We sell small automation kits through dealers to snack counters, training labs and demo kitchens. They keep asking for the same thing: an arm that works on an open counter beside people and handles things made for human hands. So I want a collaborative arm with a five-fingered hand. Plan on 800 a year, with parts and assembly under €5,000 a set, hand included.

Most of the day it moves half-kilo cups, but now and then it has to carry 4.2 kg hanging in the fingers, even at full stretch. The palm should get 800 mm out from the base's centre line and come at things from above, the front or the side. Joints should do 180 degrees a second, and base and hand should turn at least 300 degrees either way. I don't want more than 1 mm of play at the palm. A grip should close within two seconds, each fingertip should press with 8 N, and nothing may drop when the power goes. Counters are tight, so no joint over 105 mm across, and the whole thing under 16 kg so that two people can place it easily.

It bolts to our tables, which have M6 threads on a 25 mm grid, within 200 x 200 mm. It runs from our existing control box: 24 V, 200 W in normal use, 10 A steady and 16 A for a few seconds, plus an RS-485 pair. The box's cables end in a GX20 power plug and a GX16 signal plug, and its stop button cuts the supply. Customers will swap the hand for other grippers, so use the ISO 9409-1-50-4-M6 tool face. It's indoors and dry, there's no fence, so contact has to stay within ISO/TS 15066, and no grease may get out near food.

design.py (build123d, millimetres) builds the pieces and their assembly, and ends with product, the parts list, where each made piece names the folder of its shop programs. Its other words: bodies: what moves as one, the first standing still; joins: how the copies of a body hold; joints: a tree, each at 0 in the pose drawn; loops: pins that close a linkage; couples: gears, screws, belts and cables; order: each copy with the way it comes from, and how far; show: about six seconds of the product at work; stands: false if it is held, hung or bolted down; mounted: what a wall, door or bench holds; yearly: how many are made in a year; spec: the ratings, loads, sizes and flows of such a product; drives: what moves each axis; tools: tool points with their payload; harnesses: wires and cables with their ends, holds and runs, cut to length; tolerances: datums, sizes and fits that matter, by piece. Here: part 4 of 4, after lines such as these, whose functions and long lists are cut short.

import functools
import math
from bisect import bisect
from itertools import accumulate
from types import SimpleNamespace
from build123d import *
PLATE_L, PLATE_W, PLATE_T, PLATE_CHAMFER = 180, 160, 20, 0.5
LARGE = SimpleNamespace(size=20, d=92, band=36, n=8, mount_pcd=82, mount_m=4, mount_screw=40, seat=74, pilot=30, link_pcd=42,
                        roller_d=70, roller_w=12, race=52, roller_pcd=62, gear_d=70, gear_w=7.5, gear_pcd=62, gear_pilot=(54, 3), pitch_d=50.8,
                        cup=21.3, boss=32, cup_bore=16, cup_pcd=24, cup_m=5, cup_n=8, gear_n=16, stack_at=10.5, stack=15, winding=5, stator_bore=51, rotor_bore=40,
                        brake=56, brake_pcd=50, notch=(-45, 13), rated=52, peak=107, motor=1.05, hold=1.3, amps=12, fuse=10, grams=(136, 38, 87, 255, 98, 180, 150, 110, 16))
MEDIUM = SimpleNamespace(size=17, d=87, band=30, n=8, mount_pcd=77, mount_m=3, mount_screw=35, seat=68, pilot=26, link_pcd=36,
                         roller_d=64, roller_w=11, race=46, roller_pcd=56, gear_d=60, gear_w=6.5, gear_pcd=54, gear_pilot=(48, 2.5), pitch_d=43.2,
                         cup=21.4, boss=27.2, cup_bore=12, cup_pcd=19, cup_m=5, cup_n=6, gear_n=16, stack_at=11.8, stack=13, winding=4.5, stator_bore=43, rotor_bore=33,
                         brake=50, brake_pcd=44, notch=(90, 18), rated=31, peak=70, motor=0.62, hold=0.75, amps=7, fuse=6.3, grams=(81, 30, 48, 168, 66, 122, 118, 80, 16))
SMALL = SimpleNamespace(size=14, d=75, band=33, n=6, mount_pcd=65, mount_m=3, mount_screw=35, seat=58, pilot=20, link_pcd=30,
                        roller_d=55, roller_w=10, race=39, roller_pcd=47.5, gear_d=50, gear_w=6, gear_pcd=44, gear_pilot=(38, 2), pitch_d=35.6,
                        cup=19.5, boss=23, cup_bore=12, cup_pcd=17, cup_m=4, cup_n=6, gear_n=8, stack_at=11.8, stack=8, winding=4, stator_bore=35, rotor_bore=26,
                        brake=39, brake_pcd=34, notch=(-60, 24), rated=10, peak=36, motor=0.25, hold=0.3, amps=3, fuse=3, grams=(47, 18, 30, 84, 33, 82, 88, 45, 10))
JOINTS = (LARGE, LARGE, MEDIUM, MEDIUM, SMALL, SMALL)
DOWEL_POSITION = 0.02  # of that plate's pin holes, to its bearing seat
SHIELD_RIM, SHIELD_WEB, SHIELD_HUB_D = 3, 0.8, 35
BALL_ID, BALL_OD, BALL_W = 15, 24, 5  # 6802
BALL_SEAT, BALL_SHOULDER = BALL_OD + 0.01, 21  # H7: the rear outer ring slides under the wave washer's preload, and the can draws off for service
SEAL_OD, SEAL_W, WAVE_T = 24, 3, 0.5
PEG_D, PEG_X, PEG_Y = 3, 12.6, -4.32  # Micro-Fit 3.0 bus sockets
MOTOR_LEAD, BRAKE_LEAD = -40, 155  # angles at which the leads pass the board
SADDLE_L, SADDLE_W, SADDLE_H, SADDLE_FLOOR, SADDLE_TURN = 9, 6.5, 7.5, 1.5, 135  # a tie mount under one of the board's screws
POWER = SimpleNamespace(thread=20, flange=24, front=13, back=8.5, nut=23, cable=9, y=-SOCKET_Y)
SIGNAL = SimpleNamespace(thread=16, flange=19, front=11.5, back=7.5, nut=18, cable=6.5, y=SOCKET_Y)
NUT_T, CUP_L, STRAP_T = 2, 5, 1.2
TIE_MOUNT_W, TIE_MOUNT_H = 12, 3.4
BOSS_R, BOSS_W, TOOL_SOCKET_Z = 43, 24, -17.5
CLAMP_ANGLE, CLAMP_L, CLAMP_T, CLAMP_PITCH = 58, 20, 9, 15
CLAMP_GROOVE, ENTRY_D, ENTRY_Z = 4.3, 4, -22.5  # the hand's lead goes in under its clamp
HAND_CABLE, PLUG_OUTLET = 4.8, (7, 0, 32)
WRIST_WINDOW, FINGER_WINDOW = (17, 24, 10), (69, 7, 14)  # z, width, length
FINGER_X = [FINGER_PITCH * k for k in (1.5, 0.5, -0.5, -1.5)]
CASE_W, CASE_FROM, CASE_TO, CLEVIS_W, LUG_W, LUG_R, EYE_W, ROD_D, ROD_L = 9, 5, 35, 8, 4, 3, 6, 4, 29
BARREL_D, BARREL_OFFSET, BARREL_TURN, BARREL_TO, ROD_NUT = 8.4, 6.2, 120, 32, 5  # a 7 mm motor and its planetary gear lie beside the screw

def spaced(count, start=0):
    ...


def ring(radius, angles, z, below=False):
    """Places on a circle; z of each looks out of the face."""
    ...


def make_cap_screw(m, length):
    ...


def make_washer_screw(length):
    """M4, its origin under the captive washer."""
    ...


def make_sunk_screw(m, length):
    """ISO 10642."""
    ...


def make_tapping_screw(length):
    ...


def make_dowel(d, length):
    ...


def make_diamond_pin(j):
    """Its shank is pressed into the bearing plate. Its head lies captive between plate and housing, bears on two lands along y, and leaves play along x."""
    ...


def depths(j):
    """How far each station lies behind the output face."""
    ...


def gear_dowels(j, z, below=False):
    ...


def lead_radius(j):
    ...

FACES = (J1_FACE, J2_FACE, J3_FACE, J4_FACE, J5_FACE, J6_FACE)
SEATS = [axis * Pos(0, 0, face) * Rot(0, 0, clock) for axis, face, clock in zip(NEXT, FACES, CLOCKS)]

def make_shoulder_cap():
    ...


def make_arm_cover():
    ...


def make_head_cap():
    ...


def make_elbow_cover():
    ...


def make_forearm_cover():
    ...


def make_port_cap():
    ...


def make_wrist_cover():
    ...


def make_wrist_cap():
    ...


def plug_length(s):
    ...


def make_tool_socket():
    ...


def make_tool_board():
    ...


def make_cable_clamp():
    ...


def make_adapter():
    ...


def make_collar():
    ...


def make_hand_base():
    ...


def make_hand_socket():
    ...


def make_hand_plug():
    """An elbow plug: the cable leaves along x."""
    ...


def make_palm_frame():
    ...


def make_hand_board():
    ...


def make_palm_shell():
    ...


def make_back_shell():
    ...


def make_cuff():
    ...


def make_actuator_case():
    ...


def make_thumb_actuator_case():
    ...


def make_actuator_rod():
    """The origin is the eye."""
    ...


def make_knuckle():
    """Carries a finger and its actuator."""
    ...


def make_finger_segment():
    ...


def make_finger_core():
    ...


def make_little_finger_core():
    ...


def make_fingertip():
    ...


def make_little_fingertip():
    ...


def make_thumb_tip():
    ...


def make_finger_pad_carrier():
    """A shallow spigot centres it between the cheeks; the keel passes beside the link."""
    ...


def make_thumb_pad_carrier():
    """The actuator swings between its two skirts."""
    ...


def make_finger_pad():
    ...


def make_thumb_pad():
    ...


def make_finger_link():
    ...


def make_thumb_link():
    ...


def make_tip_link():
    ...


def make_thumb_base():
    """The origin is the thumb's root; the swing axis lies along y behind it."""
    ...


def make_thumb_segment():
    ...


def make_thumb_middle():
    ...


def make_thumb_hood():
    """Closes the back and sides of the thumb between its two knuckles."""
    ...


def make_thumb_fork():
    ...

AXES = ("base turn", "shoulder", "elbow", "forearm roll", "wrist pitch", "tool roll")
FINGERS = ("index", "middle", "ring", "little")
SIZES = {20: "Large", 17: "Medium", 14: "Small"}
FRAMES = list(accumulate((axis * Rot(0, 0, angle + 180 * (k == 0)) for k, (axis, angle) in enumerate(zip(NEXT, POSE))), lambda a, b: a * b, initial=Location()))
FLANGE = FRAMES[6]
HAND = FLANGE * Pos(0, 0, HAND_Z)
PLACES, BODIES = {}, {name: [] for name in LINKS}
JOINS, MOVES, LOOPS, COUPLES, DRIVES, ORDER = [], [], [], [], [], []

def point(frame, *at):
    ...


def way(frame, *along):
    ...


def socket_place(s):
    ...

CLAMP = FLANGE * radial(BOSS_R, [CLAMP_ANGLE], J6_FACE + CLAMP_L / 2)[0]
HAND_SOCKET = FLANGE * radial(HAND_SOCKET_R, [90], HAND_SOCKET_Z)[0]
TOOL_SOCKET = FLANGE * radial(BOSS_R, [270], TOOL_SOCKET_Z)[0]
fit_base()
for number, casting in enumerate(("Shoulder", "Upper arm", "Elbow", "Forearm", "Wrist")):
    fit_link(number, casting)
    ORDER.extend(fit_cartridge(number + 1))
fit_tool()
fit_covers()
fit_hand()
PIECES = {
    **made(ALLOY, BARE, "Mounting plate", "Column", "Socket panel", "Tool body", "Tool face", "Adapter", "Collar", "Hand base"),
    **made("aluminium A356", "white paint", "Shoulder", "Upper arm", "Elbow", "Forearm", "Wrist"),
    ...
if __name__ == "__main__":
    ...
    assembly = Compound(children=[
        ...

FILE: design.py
        *[place * piece for piece in [make_tool_board()] for place in PLACES["Tool board"]],  # Tool board
        *[place * piece for piece in [make_tool_socket()] for place in PLACES["Tool socket"]],  # Tool socket
        *[place * piece for piece in [make_adapter()] for place in PLACES["Adapter"]],  # Adapter
        *[place * piece for piece in [make_shoulder_cap()] for place in PLACES["Shoulder cap"]],  # Shoulder cap
        *[place * piece for piece in [make_arm_cover()] for place in PLACES["Arm cover"]],  # Arm cover
        *[place * piece for piece in [make_head_cap()] for place in PLACES["Head cap"]],  # Head cap
        *[place * piece for piece in [make_elbow_cover()] for place in PLACES["Elbow cover"]],  # Elbow cover
        *[place * piece for piece in [make_forearm_cover()] for place in PLACES["Forearm cover"]],  # Forearm cover
        *[place * piece for piece in [make_port_cap()] for place in PLACES["Port cap"]],  # Port cap
        *[place * piece for piece in [make_wrist_cover()] for place in PLACES["Wrist cover"]],  # Wrist cover
        *[place * piece for piece in [make_wrist_cap()] for place in PLACES["Wrist cap"]],  # Wrist cap
        *[place * piece for piece in [make_palm_frame()] for place in PLACES["Palm frame"]],  # Palm frame
        *[place * piece for piece in [make_knuckle()] for place in PLACES["Knuckle"]],  # Knuckle
        *[place * piece for piece in [make_finger_segment()] for place in PLACES["Finger segment"]],  # Finger segment
        *[place * piece for piece in [make_finger_core()] for place in PLACES["Finger core"]],  # Finger core
        *[place * piece for piece in [make_actuator_case()] for place in PLACES["Actuator case"]],  # Actuator case
        *[place * piece for piece in [make_actuator_rod()] for place in PLACES["Actuator rod"]],  # Actuator rod
        *[place * piece for piece in [make_finger_link()] for place in PLACES["Finger link"]],  # Finger link
        *[place * piece for piece in [make_fingertip()] for place in PLACES["Fingertip"]],  # Fingertip
        *[place * piece for piece in [make_finger_pad()] for place in PLACES["Finger pad"]],  # Finger pad
        *[place * piece for piece in [make_finger_pad_carrier()] for place in PLACES["Finger pad carrier"]],  # Finger pad carrier
        *[place * piece for piece in [make_little_finger_core()] for place in PLACES["Little finger core"]],  # Little finger core
        *[place * piece for piece in [make_little_fingertip()] for place in PLACES["Little fingertip"]],  # Little fingertip
        *[place * piece for piece in [make_thumb_base()] for place in PLACES["Thumb base"]],  # Thumb base
        *[place * piece for piece in [make_thumb_segment()] for place in PLACES["Thumb segment"]],  # Thumb segment
        *[place * piece for piece in [make_thumb_middle()] for place in PLACES["Thumb middle"]],  # Thumb middle
        *[place * piece for piece in [make_thumb_fork()] for place in PLACES["Thumb fork"]],  # Thumb fork
        *[place * piece for piece in [make_thumb_link()] for place in PLACES["Thumb link"]],  # Thumb link
        *[place * piece for piece in [make_tip_link()] for place in PLACES["Tip link"]],  # Tip link
        *[place * piece for piece in [make_thumb_tip()] for place in PLACES["Thumb tip"]],  # Thumb tip
        *[place * piece for piece in [make_thumb_pad()] for place in PLACES["Thumb pad"]],  # Thumb pad
        *[place * piece for piece in [make_thumb_pad_carrier()] for place in PLACES["Thumb pad carrier"]],  # Thumb pad carrier
        *[place * piece for piece in [make_thumb_hood()] for place in PLACES["Thumb hood"]],  # Thumb hood
        *[place * piece for piece in [make_thumb_actuator_case()] for place in PLACES["Thumb actuator case"]],  # Thumb actuator case
        *[place * piece for piece in [make_hand_board()] for place in PLACES["Hand board"]],  # Hand board
        *[place * piece for piece in [make_hand_base()] for place in PLACES["Hand base"]],  # Hand base
        *[place * piece for piece in [make_collar()] for place in PLACES["Collar"]],  # Collar
        *[place * piece for piece in [make_hand_socket()] for place in PLACES["Hand socket"]],  # Hand socket
        *[place * piece for piece in [make_back_shell()] for place in PLACES["Back shell"]],  # Back shell
        *[place * piece for piece in [make_cuff()] for place in PLACES["Cuff"]],  # Cuff
        *[place * piece for piece in [make_palm_shell()] for place in PLACES["Palm shell"]],  # Palm shell
        *[place * piece for piece in [make_hand_plug()] for place in PLACES["Hand plug"]],  # Hand plug
        *[place * piece for piece in [make_cable_clamp()] for place in PLACES["Cable clamp"]],  # Cable clamp
        *[place * piece for piece in [make_dowel(3, 12)] for place in PLACES["Dowel 3x12"]],  # Dowel 3x12
        *[place * piece for piece in [make_dowel(3, 8)] for place in PLACES["Dowel 3x8"]],  # Dowel 3x8
        *[place * piece for piece in [make_diamond_pin(LARGE)] for place in PLACES["Large diamond pin"]],  # Large diamond pin
        *[place * piece for piece in [make_diamond_pin(MEDIUM)] for place in PLACES["Medium diamond pin"]],  # Medium diamond pin
        *[place * piece for piece in [make_diamond_pin(SMALL)] for place in PLACES["Small diamond pin"]],  # Small diamond pin
        *[place * piece for piece in [make_dowel(6, 12)] for place in PLACES["Dowel 6x12"]],  # Dowel 6x12
        *[place * piece for piece in [make_dowel(2.02, 10)] for place in PLACES["Hardened pin 2.02x10"]],  # Hardened pin 2.02x10
        *[place * piece for piece in [make_dowel(2.02, 12)] for place in PLACES["Hardened pin 2.02x12"]],  # Hardened pin 2.02x12
        *[place * piece for piece in [make_dowel(2.02, 14)] for place in PLACES["Hardened pin 2.02x14"]],  # Hardened pin 2.02x14
        *[place * piece for piece in [make_dowel(2.02, 16)] for place in PLACES["Hardened pin 2.02x16"]],  # Hardened pin 2.02x16
        *[place * piece for piece in [make_dowel(2.02, 20)] for place in PLACES["Hardened pin 2.02x20"]],  # Hardened pin 2.02x20
        *[place * piece for piece in [make_dowel(2.02, 4)] for place in PLACES["Hardened pin 2.02x4"]],  # Hardened pin 2.02x4
        *[place * piece for piece in [make_dowel(2.02, 8)] for place in PLACES["Hardened pin 2.02x8"]],  # Hardened pin 2.02x8
        *[place * piece for piece in [make_dowel(3, 28)] for place in PLACES["Hardened pin 3x28"]],  # Hardened pin 3x28
        *[place * piece for piece in [make_cap_screw(2.5, 6)] for place in PLACES["Screw M2.5x6"]],  # Screw M2.5x6
        *[place * piece for piece in [make_cap_screw(2.5, 8)] for place in PLACES["Screw M2.5x8"]],  # Screw M2.5x8
        *[place * piece for piece in [make_cap_screw(2, 10)] for place in PLACES["Screw M2x10"]],  # Screw M2x10
        *[place * piece for piece in [make_cap_screw(2, 16)] for place in PLACES["Screw M2x16"]],  # Screw M2x16
        *[place * piece for piece in [make_cap_screw(2, 6)] for place in PLACES["Screw M2x6"]],  # Screw M2x6
        *[place * piece for piece in [make_cap_screw(3, 10)] for place in PLACES["Screw M3x10"]],  # Screw M3x10
        *[place * piece for piece in [make_cap_screw(3, 12)] for place in PLACES["Screw M3x12"]],  # Screw M3x12
        *[place * piece for piece in [make_cap_screw(3, 16)] for place in PLACES["Screw M3x16"]],  # Screw M3x16
        *[place * piece for piece in [make_cap_screw(3, 25)] for place in PLACES["Screw M3x25"]],  # Screw M3x25
        *[place * piece for piece in [make_cap_screw(3, 35)] for place in PLACES["Screw M3x35"]],  # Screw M3x35
        *[place * piece for piece in [make_cap_screw(4, 10)] for place in PLACES["Screw M4x10"]],  # Screw M4x10
        *[place * piece for piece in [make_cap_screw(4, 16)] for place in PLACES["Screw M4x16"]],  # Screw M4x16
        *[place * piece for piece in [make_cap_screw(4, 40)] for place in PLACES["Screw M4x40"]],  # Screw M4x40
        *[place * piece for piece in [make_cap_screw(5, 10)] for place in PLACES["Screw M5x10"]],  # Screw M5x10
        *[place * piece for piece in [make_cap_screw(5, 14)] for place in PLACES["Screw M5x14"]],  # Screw M5x14
        *[place * piece for piece in [make_cap_screw(6, 14)] for place in PLACES["Screw M6x14"]],  # Screw M6x14
        *[place * piece for piece in [make_washer_screw(18)] for place in PLACES["Washer screw M4x18"]],  # Washer screw M4x18
        *[place * piece for piece in [make_sunk_screw(2, 5)] for place in PLACES["Sunk screw M2x5"]],  # Sunk screw M2x5
        *[place * piece for piece in [make_sunk_screw(2, 6)] for place in PLACES["Sunk screw M2x6"]],  # Sunk screw M2x6
        *[place * piece for piece in [make_sunk_screw(3, 12)] for place in PLACES["Sunk screw M3x12"]],  # Sunk screw M3x12
        *[place * piece for piece in [make_sunk_screw(3, 8)] for place in PLACES["Sunk screw M3x8"]],  # Sunk screw M3x8
        *[place * piece for piece in [make_tapping_screw(13)] for place in PLACES["Tapping screw 2.2x13"]],  # Tapping screw 2.2x13
        *[place * piece for piece in [make_tapping_screw(9.5)] for place in PLACES["Tapping screw 2.2x9.5"]],  # Tapping screw 2.2x9.5
    ])

# ================================================================ wiring
BUS = (("+24V", "red"), ("GND", "black"), ("BUS_A", "yellow"), ("BUS_B", "blue"))
HAND_BUS = (("HAND_24V", "red"), ("GND", "black"), ("TOOL_A", "yellow"), ("TOOL_B", "blue"))  # behind a fuse and a transceiver of its own
# Wire size and steady amps, from the base's socket to the tool. A full turn each way wants 178, 120 and 91 mm of AWG18, 22 and 26 along the axis:
# base turn, forearm roll and tool roll each give more.
BUS_LOADS = ((16, 10), (18, 8), (18, 6), (20, 4), (22, 3), (22, 2.2), (26, 1.8))
HAND_AMPS, ACTUATOR_AMPS = 1.7, 0.9
BOARDS = [FRAMES[k] * SEATS[k] * Pos(0, 0, -depths(j).board) * Rot(180, 0, 0) for k, j in enumerate(JOINTS)]
# from the tie on the board into the tube: flat under a cover, or in a bight that hangs into the column
OVER_BOARD, INTO_COLUMN = [(-2.5, -15, 11.8), (-1, -6, 12)], [(-6, -17, 16), (-2, -20, 28), (0, -18, 39), (0, -9, 44), (0, -1, 39), (0, 0, 30)]
# in each link: free length and way from the tie on the board through the tube to the tie mount, then from there to the next board
BUS_WAYS = (
    (308, [(0, 0, -80), (3, 4, -62), (14, 5, -50), (28, -6, -48), (28, -22, -50)], 56, [(0, -35, -48)]),
    (190, [(0, -7, 91), (0, -20, 89)], 452, [(0, -162, 81.4), (0, -191, 76), (0, -211, 58), (0, -237, 20), (0, -287, 0), (3, -342, -12), (10, -367, -32)]),
    (197, [(5, 5, 48), (17, 19, 46)], 72, [(54, 57, 38)]),
    (293, [(0, 0, -160), (0, 8, -142), (0, 27, -128), (0, 50, -100), (0, 61, -75)], 42, []),
    (175, [(5, 0, 50), (17, 0, 47)], 76, [(52, -2, 40)]),
    (186, [(3, -6, -14), (1, -20, -14), (-12, -25, -17)], 29, [(-23, -2, -16), (-15, 0, -13.5)]),
)


def points(frame, *spots):
    return [point(frame, *spot) for spot in spots]


def plug(board, ref, **more):
    return {"board": board, "ref": ref, **more}


def braided(*via):
    """A run in a braided sleeve, which keeps it from chafing on metal."""
    return {"via": list(via), "cover": "braid"}


def twisted(*via):
    """Where it lies still, the bus is laid up as a star quad: the data wires lie opposite each other, between the supply's."""
    return {"via": list(via), "cover": "twisted"}


def wire_end(copy, by, frame, at, out, **more):
    return {"on": copy, "by": by, "at": point(frame, *at), "out": way(frame, *out), **more}


def of_joint(k, piece):
    return f"{SIZES[JOINTS[k].size]} {piece}-{k % 2 + 1}"


def bus_plug(k, ref, **more):
    """J1 takes the bus in and J2 passes it on: right-angle Micro-Fit+ sockets either side of the board's bore, whose mouths lie ahead of their pads."""
    return wire_end(of_joint(k, "drive board"), "Micro-Fit 2x2", BOARDS[k], (PEG_X if ref == "J2" else -PEG_X, -8.9, 5.3), (0, -1, 0), row=way(BOARDS[k], 1, 0, 0),
                    ref=ref, amps=12.5, mm2=1.35, keyed="in and out have different keys", **more)


def bus_wires(k, first="from", second="to"):
    (size, amps), nets = BUS_LOADS[k], [("OUT_24V>" * (k > 0) + BUS[0][0], BUS[0][1]), *BUS[1:]]
    return [[net, f"{first}.{n}", f"{second}.{n}", f"AWG{size if n < 3 else 26} PTFE flex {colour}", amps if n < 3 else 0.05] for n, (net, colour) in enumerate(nets, 1)]


def tie(piece, k, height):
    mount = PLACES[piece][k]
    return {"tie": f"{piece}-{k + 1}", "at": point(mount, 0, 0, height + 2), "along": way(mount, 1, 0, 0), "after": f"{piece}-{k + 1}"}


def bus_harness(k):
    """From the board of joint k, through that joint's hollow shaft, to the next board. It is tied down on both sides of the joint, so that no twist reaches a plug;
    between the ties its wires lie loose side by side in their sleeve, so that each twists by itself."""
    frame, (twisting, before, resting, after), last = FRAMES[k + 1], BUS_WAYS[k], k == 5
    tube = [*points(BOARDS[k], *(OVER_BOARD if k else INTO_COLUMN), (0, 0, 3), (0, 0, -30)), *points(frame, (0, 0, FACES[k] - 25), (0, 0, FACES[k] + 4))]
    finish, approach = (plug("Tool board-1", "J1", fitted_in_place=True), []) if last else (bus_plug(k + 1, "J1", fitted_in_place=True), [point(BOARDS[k + 1], -PEG_X, -25, 5)])
    return {"name": f"bus through {AXES[k]}", "after": "Tool socket-1" if last else f"@{AXES[k + 1]} cartridge", "wires": bus_wires(k + 1),
            "ends": {"from": bus_plug(k, "J2", after=of_joint(k, "drive board")), "to": finish},
            "holds": {"saddle": tie("Tie saddle", k, SADDLE_H) | {"after": f"Screw M2.5x8-{k + 1}"}, "tie": tie("Tie mount", k, TIE_MOUNT_H)},
            "runs": [twisted("from", 26, *points(BOARDS[k], (11, -24, 6.5), (6, -26.5, 9.5)), "saddle"),
                     braided("saddle", twisting, *tube, *points(frame, *before), "tie", resting, *points(frame, *after), *approach, "to")]}


def base_harness():
    """The power socket's cups are bridged, 1 with 4 and 2 with 3. The signal cable's screen ends with its third core, and goes to the return."""
    cups = lambda name, s: wire_end(f"{name} socket-1", "solder", socket_place(s), (0, 0, -s.back - CUP_L), (0, 0, -1), after=f"{name} socket nut-1",
                                    pins={str(n): point(socket_place(s) * cup) for n, cup in enumerate(ring(s.thread / 4, spaced(4, 45)[:3], -s.back - CUP_L), 1)})
    wires = bus_wires(0, "power")[:2] + [[net, f"signal.{n}", *rest] for n, (net, _, *rest) in enumerate(bus_wires(0)[2:], 1)]
    return {"name": "base", "after": "@socket panel", "ends": {"power": cups("Power", POWER), "signal": cups("Signal", SIGNAL), "to": bus_plug(0, "J1", fitted_in_place=True)},
            "holds": {"fork": {"at": [-8, -20, PLATE_T + 22], "along": [-1, 0, 0]}}, "wires": [*wires, ["GND", "signal.3", "power.3", "AWG22 PTFE flex black", 0.05]],
            "runs": [["power", 41, "fork"], twisted("signal", 76, [27, 14, PLATE_T + 20], [27, -2, PLATE_T + 11], [14, -18, PLATE_T + 16], "fork"),
                     twisted("fork", 142, [-31, 0, PLATE_T + 33], [-16, 31, PLATE_T + 45], *points(BOARDS[0], (-29, -21, 6), (-19, -30, 5.5)), "to")]}


def drive_leads(k):
    j, z, seat, board = JOINTS[k], depths(JOINTS[k]), FRAMES[k] * SEATS[k], of_joint(k, "drive board")
    motor, brake, size = seat * Rot(0, 0, MOTOR_LEAD), seat * Rot(0, 0, BRAKE_LEAD), {20: 16, 17: 18, 14: 20}[j.size]
    return [{"name": f"{AXES[k]} motor", "after": board,
             "ends": {"motor": wire_end(of_joint(k, "stator"), "lead", motor, (lead_radius(j), 0, -z.stack_end - j.winding), (0, 0, -1), row=way(motor, 0, 1, 0), pitch=2.2),
                      "drive": plug(board, "J3", fitted_in_place=True)},
             "runs": [["motor", 41 if j is LARGE else 39, point(motor, lead_radius(j) + 1, 0, -z.rear - 1), point(motor, max(j.brake / 2 + 2, 26), 0, 1 - z.board), point(BOARDS[k], 18, 14.5, 4), "drive"]],
             "wires": [[net, f"motor.{n}", f"drive.{n}", f"AWG{size} PTFE flex {colour}", j.amps] for n, (net, colour) in enumerate(zip("WVU", ("black", "white", "red")), 1)]},
            {"name": f"{AXES[k]} brake", "after": board,
             "ends": {"coil": wire_end(of_joint(k, "brake body"), "lead", brake, (j.brake / 2, 0, -z.rear - 6), (1, 0, 0), row=way(brake, 0, 1, 0), pitch=1), "drive": plug(board, "J4")},
             "runs": [["coil", 30, point(brake, max(j.brake / 2 + 3, 26), 0, -z.board), point(BOARDS[k], -23, -7, 4), "drive"]],
             "wires": [[net, f"coil.{n}", f"drive.{n}", "AWG28 PTFE black", 0.2] for n, net in enumerate(("BRAKE_24V", "BRAKE"), 1)]}]


def tool_harness():
    nets = ("TOOL_24V", "GND", "TOOL_A", "TOOL_B", "OUT0", "OUT1", "IN0", "IN1", "AI0", "AI1")
    colours = ("brown", "white", "pink", "yellow", "black", "grey", "red", "violet", "orange", "green")
    return {"name": "tool socket", "after": "Tool socket-1",
            "ends": {"socket": wire_end("Tool socket-1", "lead", TOOL_SOCKET, (-1.5, 0, -8), (0, 0, -1), pitch=0.7), "board": plug("Tool board-1", "J2")},
            "runs": [["socket", 50, *points(FLANGE, (4, -24, -14.5), (13, -12, -13), (14, -2, -14)), "board"]],
            "wires": [[net, f"socket.{n}", f"board.{n}", f"AWG28 PTFE {colour}", 0.5 if n < 3 else 0.05] for n, (net, colour) in enumerate(zip(nets, colours), 1)]}


def hand_wires(first):
    return [[net, f"{first}.{n}", f"board.{n}", f"AWG{24 if n < 3 else 28} PTFE flex {colour}", HAND_AMPS if n < 3 else 0.05] for n, (net, colour) in enumerate(HAND_BUS, 1)]


def actuator_lead(name, socket, length, at, out, *spots):
    case = BODIES[name + " actuator"][0]
    piece, number = case.split("-")
    return {"name": name + " actuator", "after": "Hand board-1",
            "ends": {"actuator": wire_end(case, "lead", PLACES[piece][int(number) - 1], at, out, pitch=0.7), "board": plug("Hand board-1", f"J{socket}", keyed="all six are wired alike")},
            "runs": [braided("actuator", length, *points(HAND, *spots), "board")],
            "wires": [[net, f"actuator.{n}", f"board.{n}", f"AWG{28 if n < 3 else 30} PTFE flex {colour}", ACTUATOR_AMPS if n < 3 else 0.01]
                      for n, (net, colour) in enumerate(zip((f"J{socket}_8V", "GND", "COMMAND", "REPLY"), ("red", "black", "yellow", "blue")), 1)]}


def hand_harnesses():
    barrel, side, window = ((11, -6.7, 7.6), (0, -1, 0)), ((10, 1, -CASE_W / 2), (0, 0, -1)), WRIST_WINDOW[0]
    fingers = [actuator_lead(name, n, length, *barrel, (x + 8, 10, 73), (x + 6, 16, 71)) for n, (name, x, length) in enumerate(zip(FINGERS, FINGER_X, (41, 31, 29, 31)), 2)]
    return [*fingers,
            actuator_lead("thumb bend", 6, 90, (BARREL_TO, BARREL_OFFSET + 1, 0), (1, 0, 0), (26, -31, 45), (24, -26, 34), (16, -14, 30), (11, -3, 19), (9, 9, window - 1), (10.7, 15.5, window + 3)),
            actuator_lead("thumb swing", 7, 45, *side, (-14, 1, 28), (-10, 4, window + 1), (-9, 10, window - 1), (-10.7, 15.5, window + 3)),
            {"name": "hand supply", "after": "Hand socket-1", "wires": hand_wires("socket"),
             "ends": {"socket": wire_end("Hand socket-1", "solder", HAND_SOCKET, (0, 0, -12), (0, 0, -1), pitch=1.3), "board": plug("Hand board-1", "J1")},
             "runs": [braided("socket", 70, *points(HAND, (0, 2, -18), (0, 0, -3), (0, 0, 8), (0, 8, window - 1), (0, 15.5, window + 2)), "board")]}]


def hand_lead():
    entry = FLANGE * Rot(0, 0, CLAMP_ANGLE)
    return {"name": "hand lead", "after": "Tool socket-1", "wires": hand_wires("plug"),
            "ends": {"plug": wire_end("Hand socket-1", "push-pull 4", HAND_SOCKET, PLUG_OUTLET, (1, 0, 0), drawn="Hand plug-1", after="Hand plug-1"),
                     "board": plug("Tool board-1", "J3", fitted_in_place=True)},
            "holds": {"clamp": {"by": "Cable clamp-1", "after": "Cable clamp-1", "at": point(CLAMP, -6, 0, CLAMP_GROOVE / 2), "along": way(CLAMP, 1, 0, 0)}},
            "runs": [{"via": ["plug", 72, *points(FLANGE, (2, 59, 28), (13, 55, 12), (22, 43, 0)), "clamp"], "cover": "conduit 3"},
                     braided("clamp", 85, *points(entry, (BOSS_R, 0, ENTRY_Z + 0.5), (BOSS_R - 10, 0, ENTRY_Z)),
                             *points(FLANGE, (15, 21, -21.5), (17, 13, -21), (19.5, 5, -20), (15, -3, -16), (6, -4, -13), (0, 1, -13.5)), "board")]}


def outer_cable(name, s, ends_at, kind, cores, *run):
    """A cable that goes on to the control box."""
    start = wire_end(f"{name} socket-1", "M17 4", socket_place(s), (0, 0, plug_length(s)), (0, 0, 1), drawn=f"{name} plug-1", keyed=f"its shell is {s.thread} mm")
    return {"name": f"{name.lower()} cable", "ends": {"plug": start, "box": {"by": "open", "at": ends_at, "out": [-1, 0, 0]}}, "runs": [["plug", *run, "box"]],
            "cables": [{"kind": kind, "d": s.cable, "from": "plug", "to": "box", "cores": [[net, str(n), str(n), colour, amps] for n, ((net, colour), amps) in enumerate(cores, 1)]}]}


def outer_cables():
    return [outer_cable("Power", POWER, [260, 30, 40], "4x1.5 cable", zip((*BUS[:2], ("GND", "blue"), ("+24V", "brown")), [BUS_LOADS[0][1] / 2] * 4), 171),
            outer_cable("Signal", SIGNAL, [260, 70, 45], "3x0.25 screened cable", zip((*BUS[2:], ("GND", "black")), [0.05] * 3), 188, [150, 40, 66])]


def bearing_plate_tolerances(j):
    """The plate lies on the toothed ring; its two pins put the bearing's seat on that ring's axis."""
    seat = [BALL_SEAT / 2, 0, -SEAL_W - SHIELD_WEB - BALL_W / 2]
    return {"general": "ISO 2768-fH", "datums": [[0, SHIELD_HUB_D / 2, 0], seat],
            "features": [{"at": point(place), "position": DOWEL_POSITION} for place in gear_dowels(j, -SHIELD_RIM / 2)]}


def grip(stroke, swing=0):
    return {**dict.fromkeys((*FINGERS, "thumb bend"), stroke), "thumb swing": swing}


def arm(*angles):
    return dict(zip(AXES, angles))


product = {
    "name": "Six-axis collaborative arm with a five-finger hand",
    "yearly": 800,
    "pieces": PIECES,
    "bodies": BODIES,
    "joins": JOINS,
    "joints": MOVES,
    "loops": LOOPS,
    "couples": COUPLES,
    # Through the gears, at 75 %, the motors give 79, 46 and 19 N m without end and twice that for 10 s: the gears set both ratings.
    # Stretched out level with the whole payload, shoulder, elbow and wrist pitch hold 90, 42 and 13 N m: over the gears' rated torque, under their repeated peak.
    # The shoulder's motor holds that for 10 s at most; then its brake takes over.
    "drives": DRIVES,
    "tools": [{"on": "Palm frame-1", "at": point(HAND, 0, -30, 70), "payload_kg": 4.2}],
    # 24 V, 10 A (16 A for seconds) comes from the control box by the power cable, and passes from drive board to drive board and on to the tool board,
    #   with the RS-485 pair of the signal cable. The box holds this rail's 12 A fuse, the braking resistor and the stop button,
    #   which cuts the rail: the drives stop and the brakes close. It plans each move within that current.
    # Each drive board fuses the wire that goes on from it (10 A for AWG18, 6.3 A for AWG20 and 22, 3 A for AWG22 and 26) and its brake's lead, and clamps the rail.
    #   It makes 12 V (gates) and 3.3 V (logic), drives its motor at J3 (12, 7 or 3 A, twice that for 10 s) and its brake at J4 (0.2 A, halved once open),
    #   and reads the rotor's angle from the encoder ring. A Wiegand sensor counts the ring's turns on its own pulses, with the rail on or off.
    # The tool board ends the arm's bus. It gives a second RS-485 line, and 24 V behind a resettable fuse each, to the hand's lead and to the tool socket
    #   (1.8 A in all), which also has two protected outputs and four inputs.
    # The hand's board makes 8 V, 5 A for the six actuators, which hold their drivers and sensors. The thumb swings first; then five close together.
    #   It cuts their current once the grip is firm, and switches the converter off when it gets hot.
    "harnesses": [base_harness(), *map(bus_harness, range(6)), *(lead for k in range(6) for lead in drive_leads(k)), tool_harness(), hand_lead(), *hand_harnesses(), *outer_cables()],
    "order": ORDER,
    "tolerances": {f"{SIZES[j.size]} bearing plate": bearing_plate_tolerances(j) for j in (LARGE, MEDIUM, SMALL)},
    "show": [
        {"move": arm(0, -8, -6, 0, -10, 0) | grip(-3, 6), "seconds": 0.9},
        {"move": arm(0, 0, 0, 0, 0, 0) | grip(-3), "seconds": 0.8},
        {"move": arm(0, 0, 0, 0, 0, 0) | grip(3.2), "seconds": 0.5},
        {"move": arm(15, -22, -12, 20, -25, -45) | grip(3.2), "seconds": 1.2},
        {"move": arm(-65, 8, -18, -25, 20, 40) | grip(3.2), "seconds": 1.4},
        {"move": arm(-65, 8, -18, -25, 20, 40) | grip(-3, 10), "seconds": 0.7},
        {"move": arm(0, 0, 0, 0, 0, 0) | grip(0), "seconds": 1.3},
    ],
    "stands": False,
    "mounted": ["Mounting plate-1"],
    "spec": {"grams": 14900, "volts": 24, "watts": 200, "mates": [["Tool face-1", "PCD 50"]]},  # arm 12.6 kg, hand 0.54, adapter 0.25, plate 1.5
}
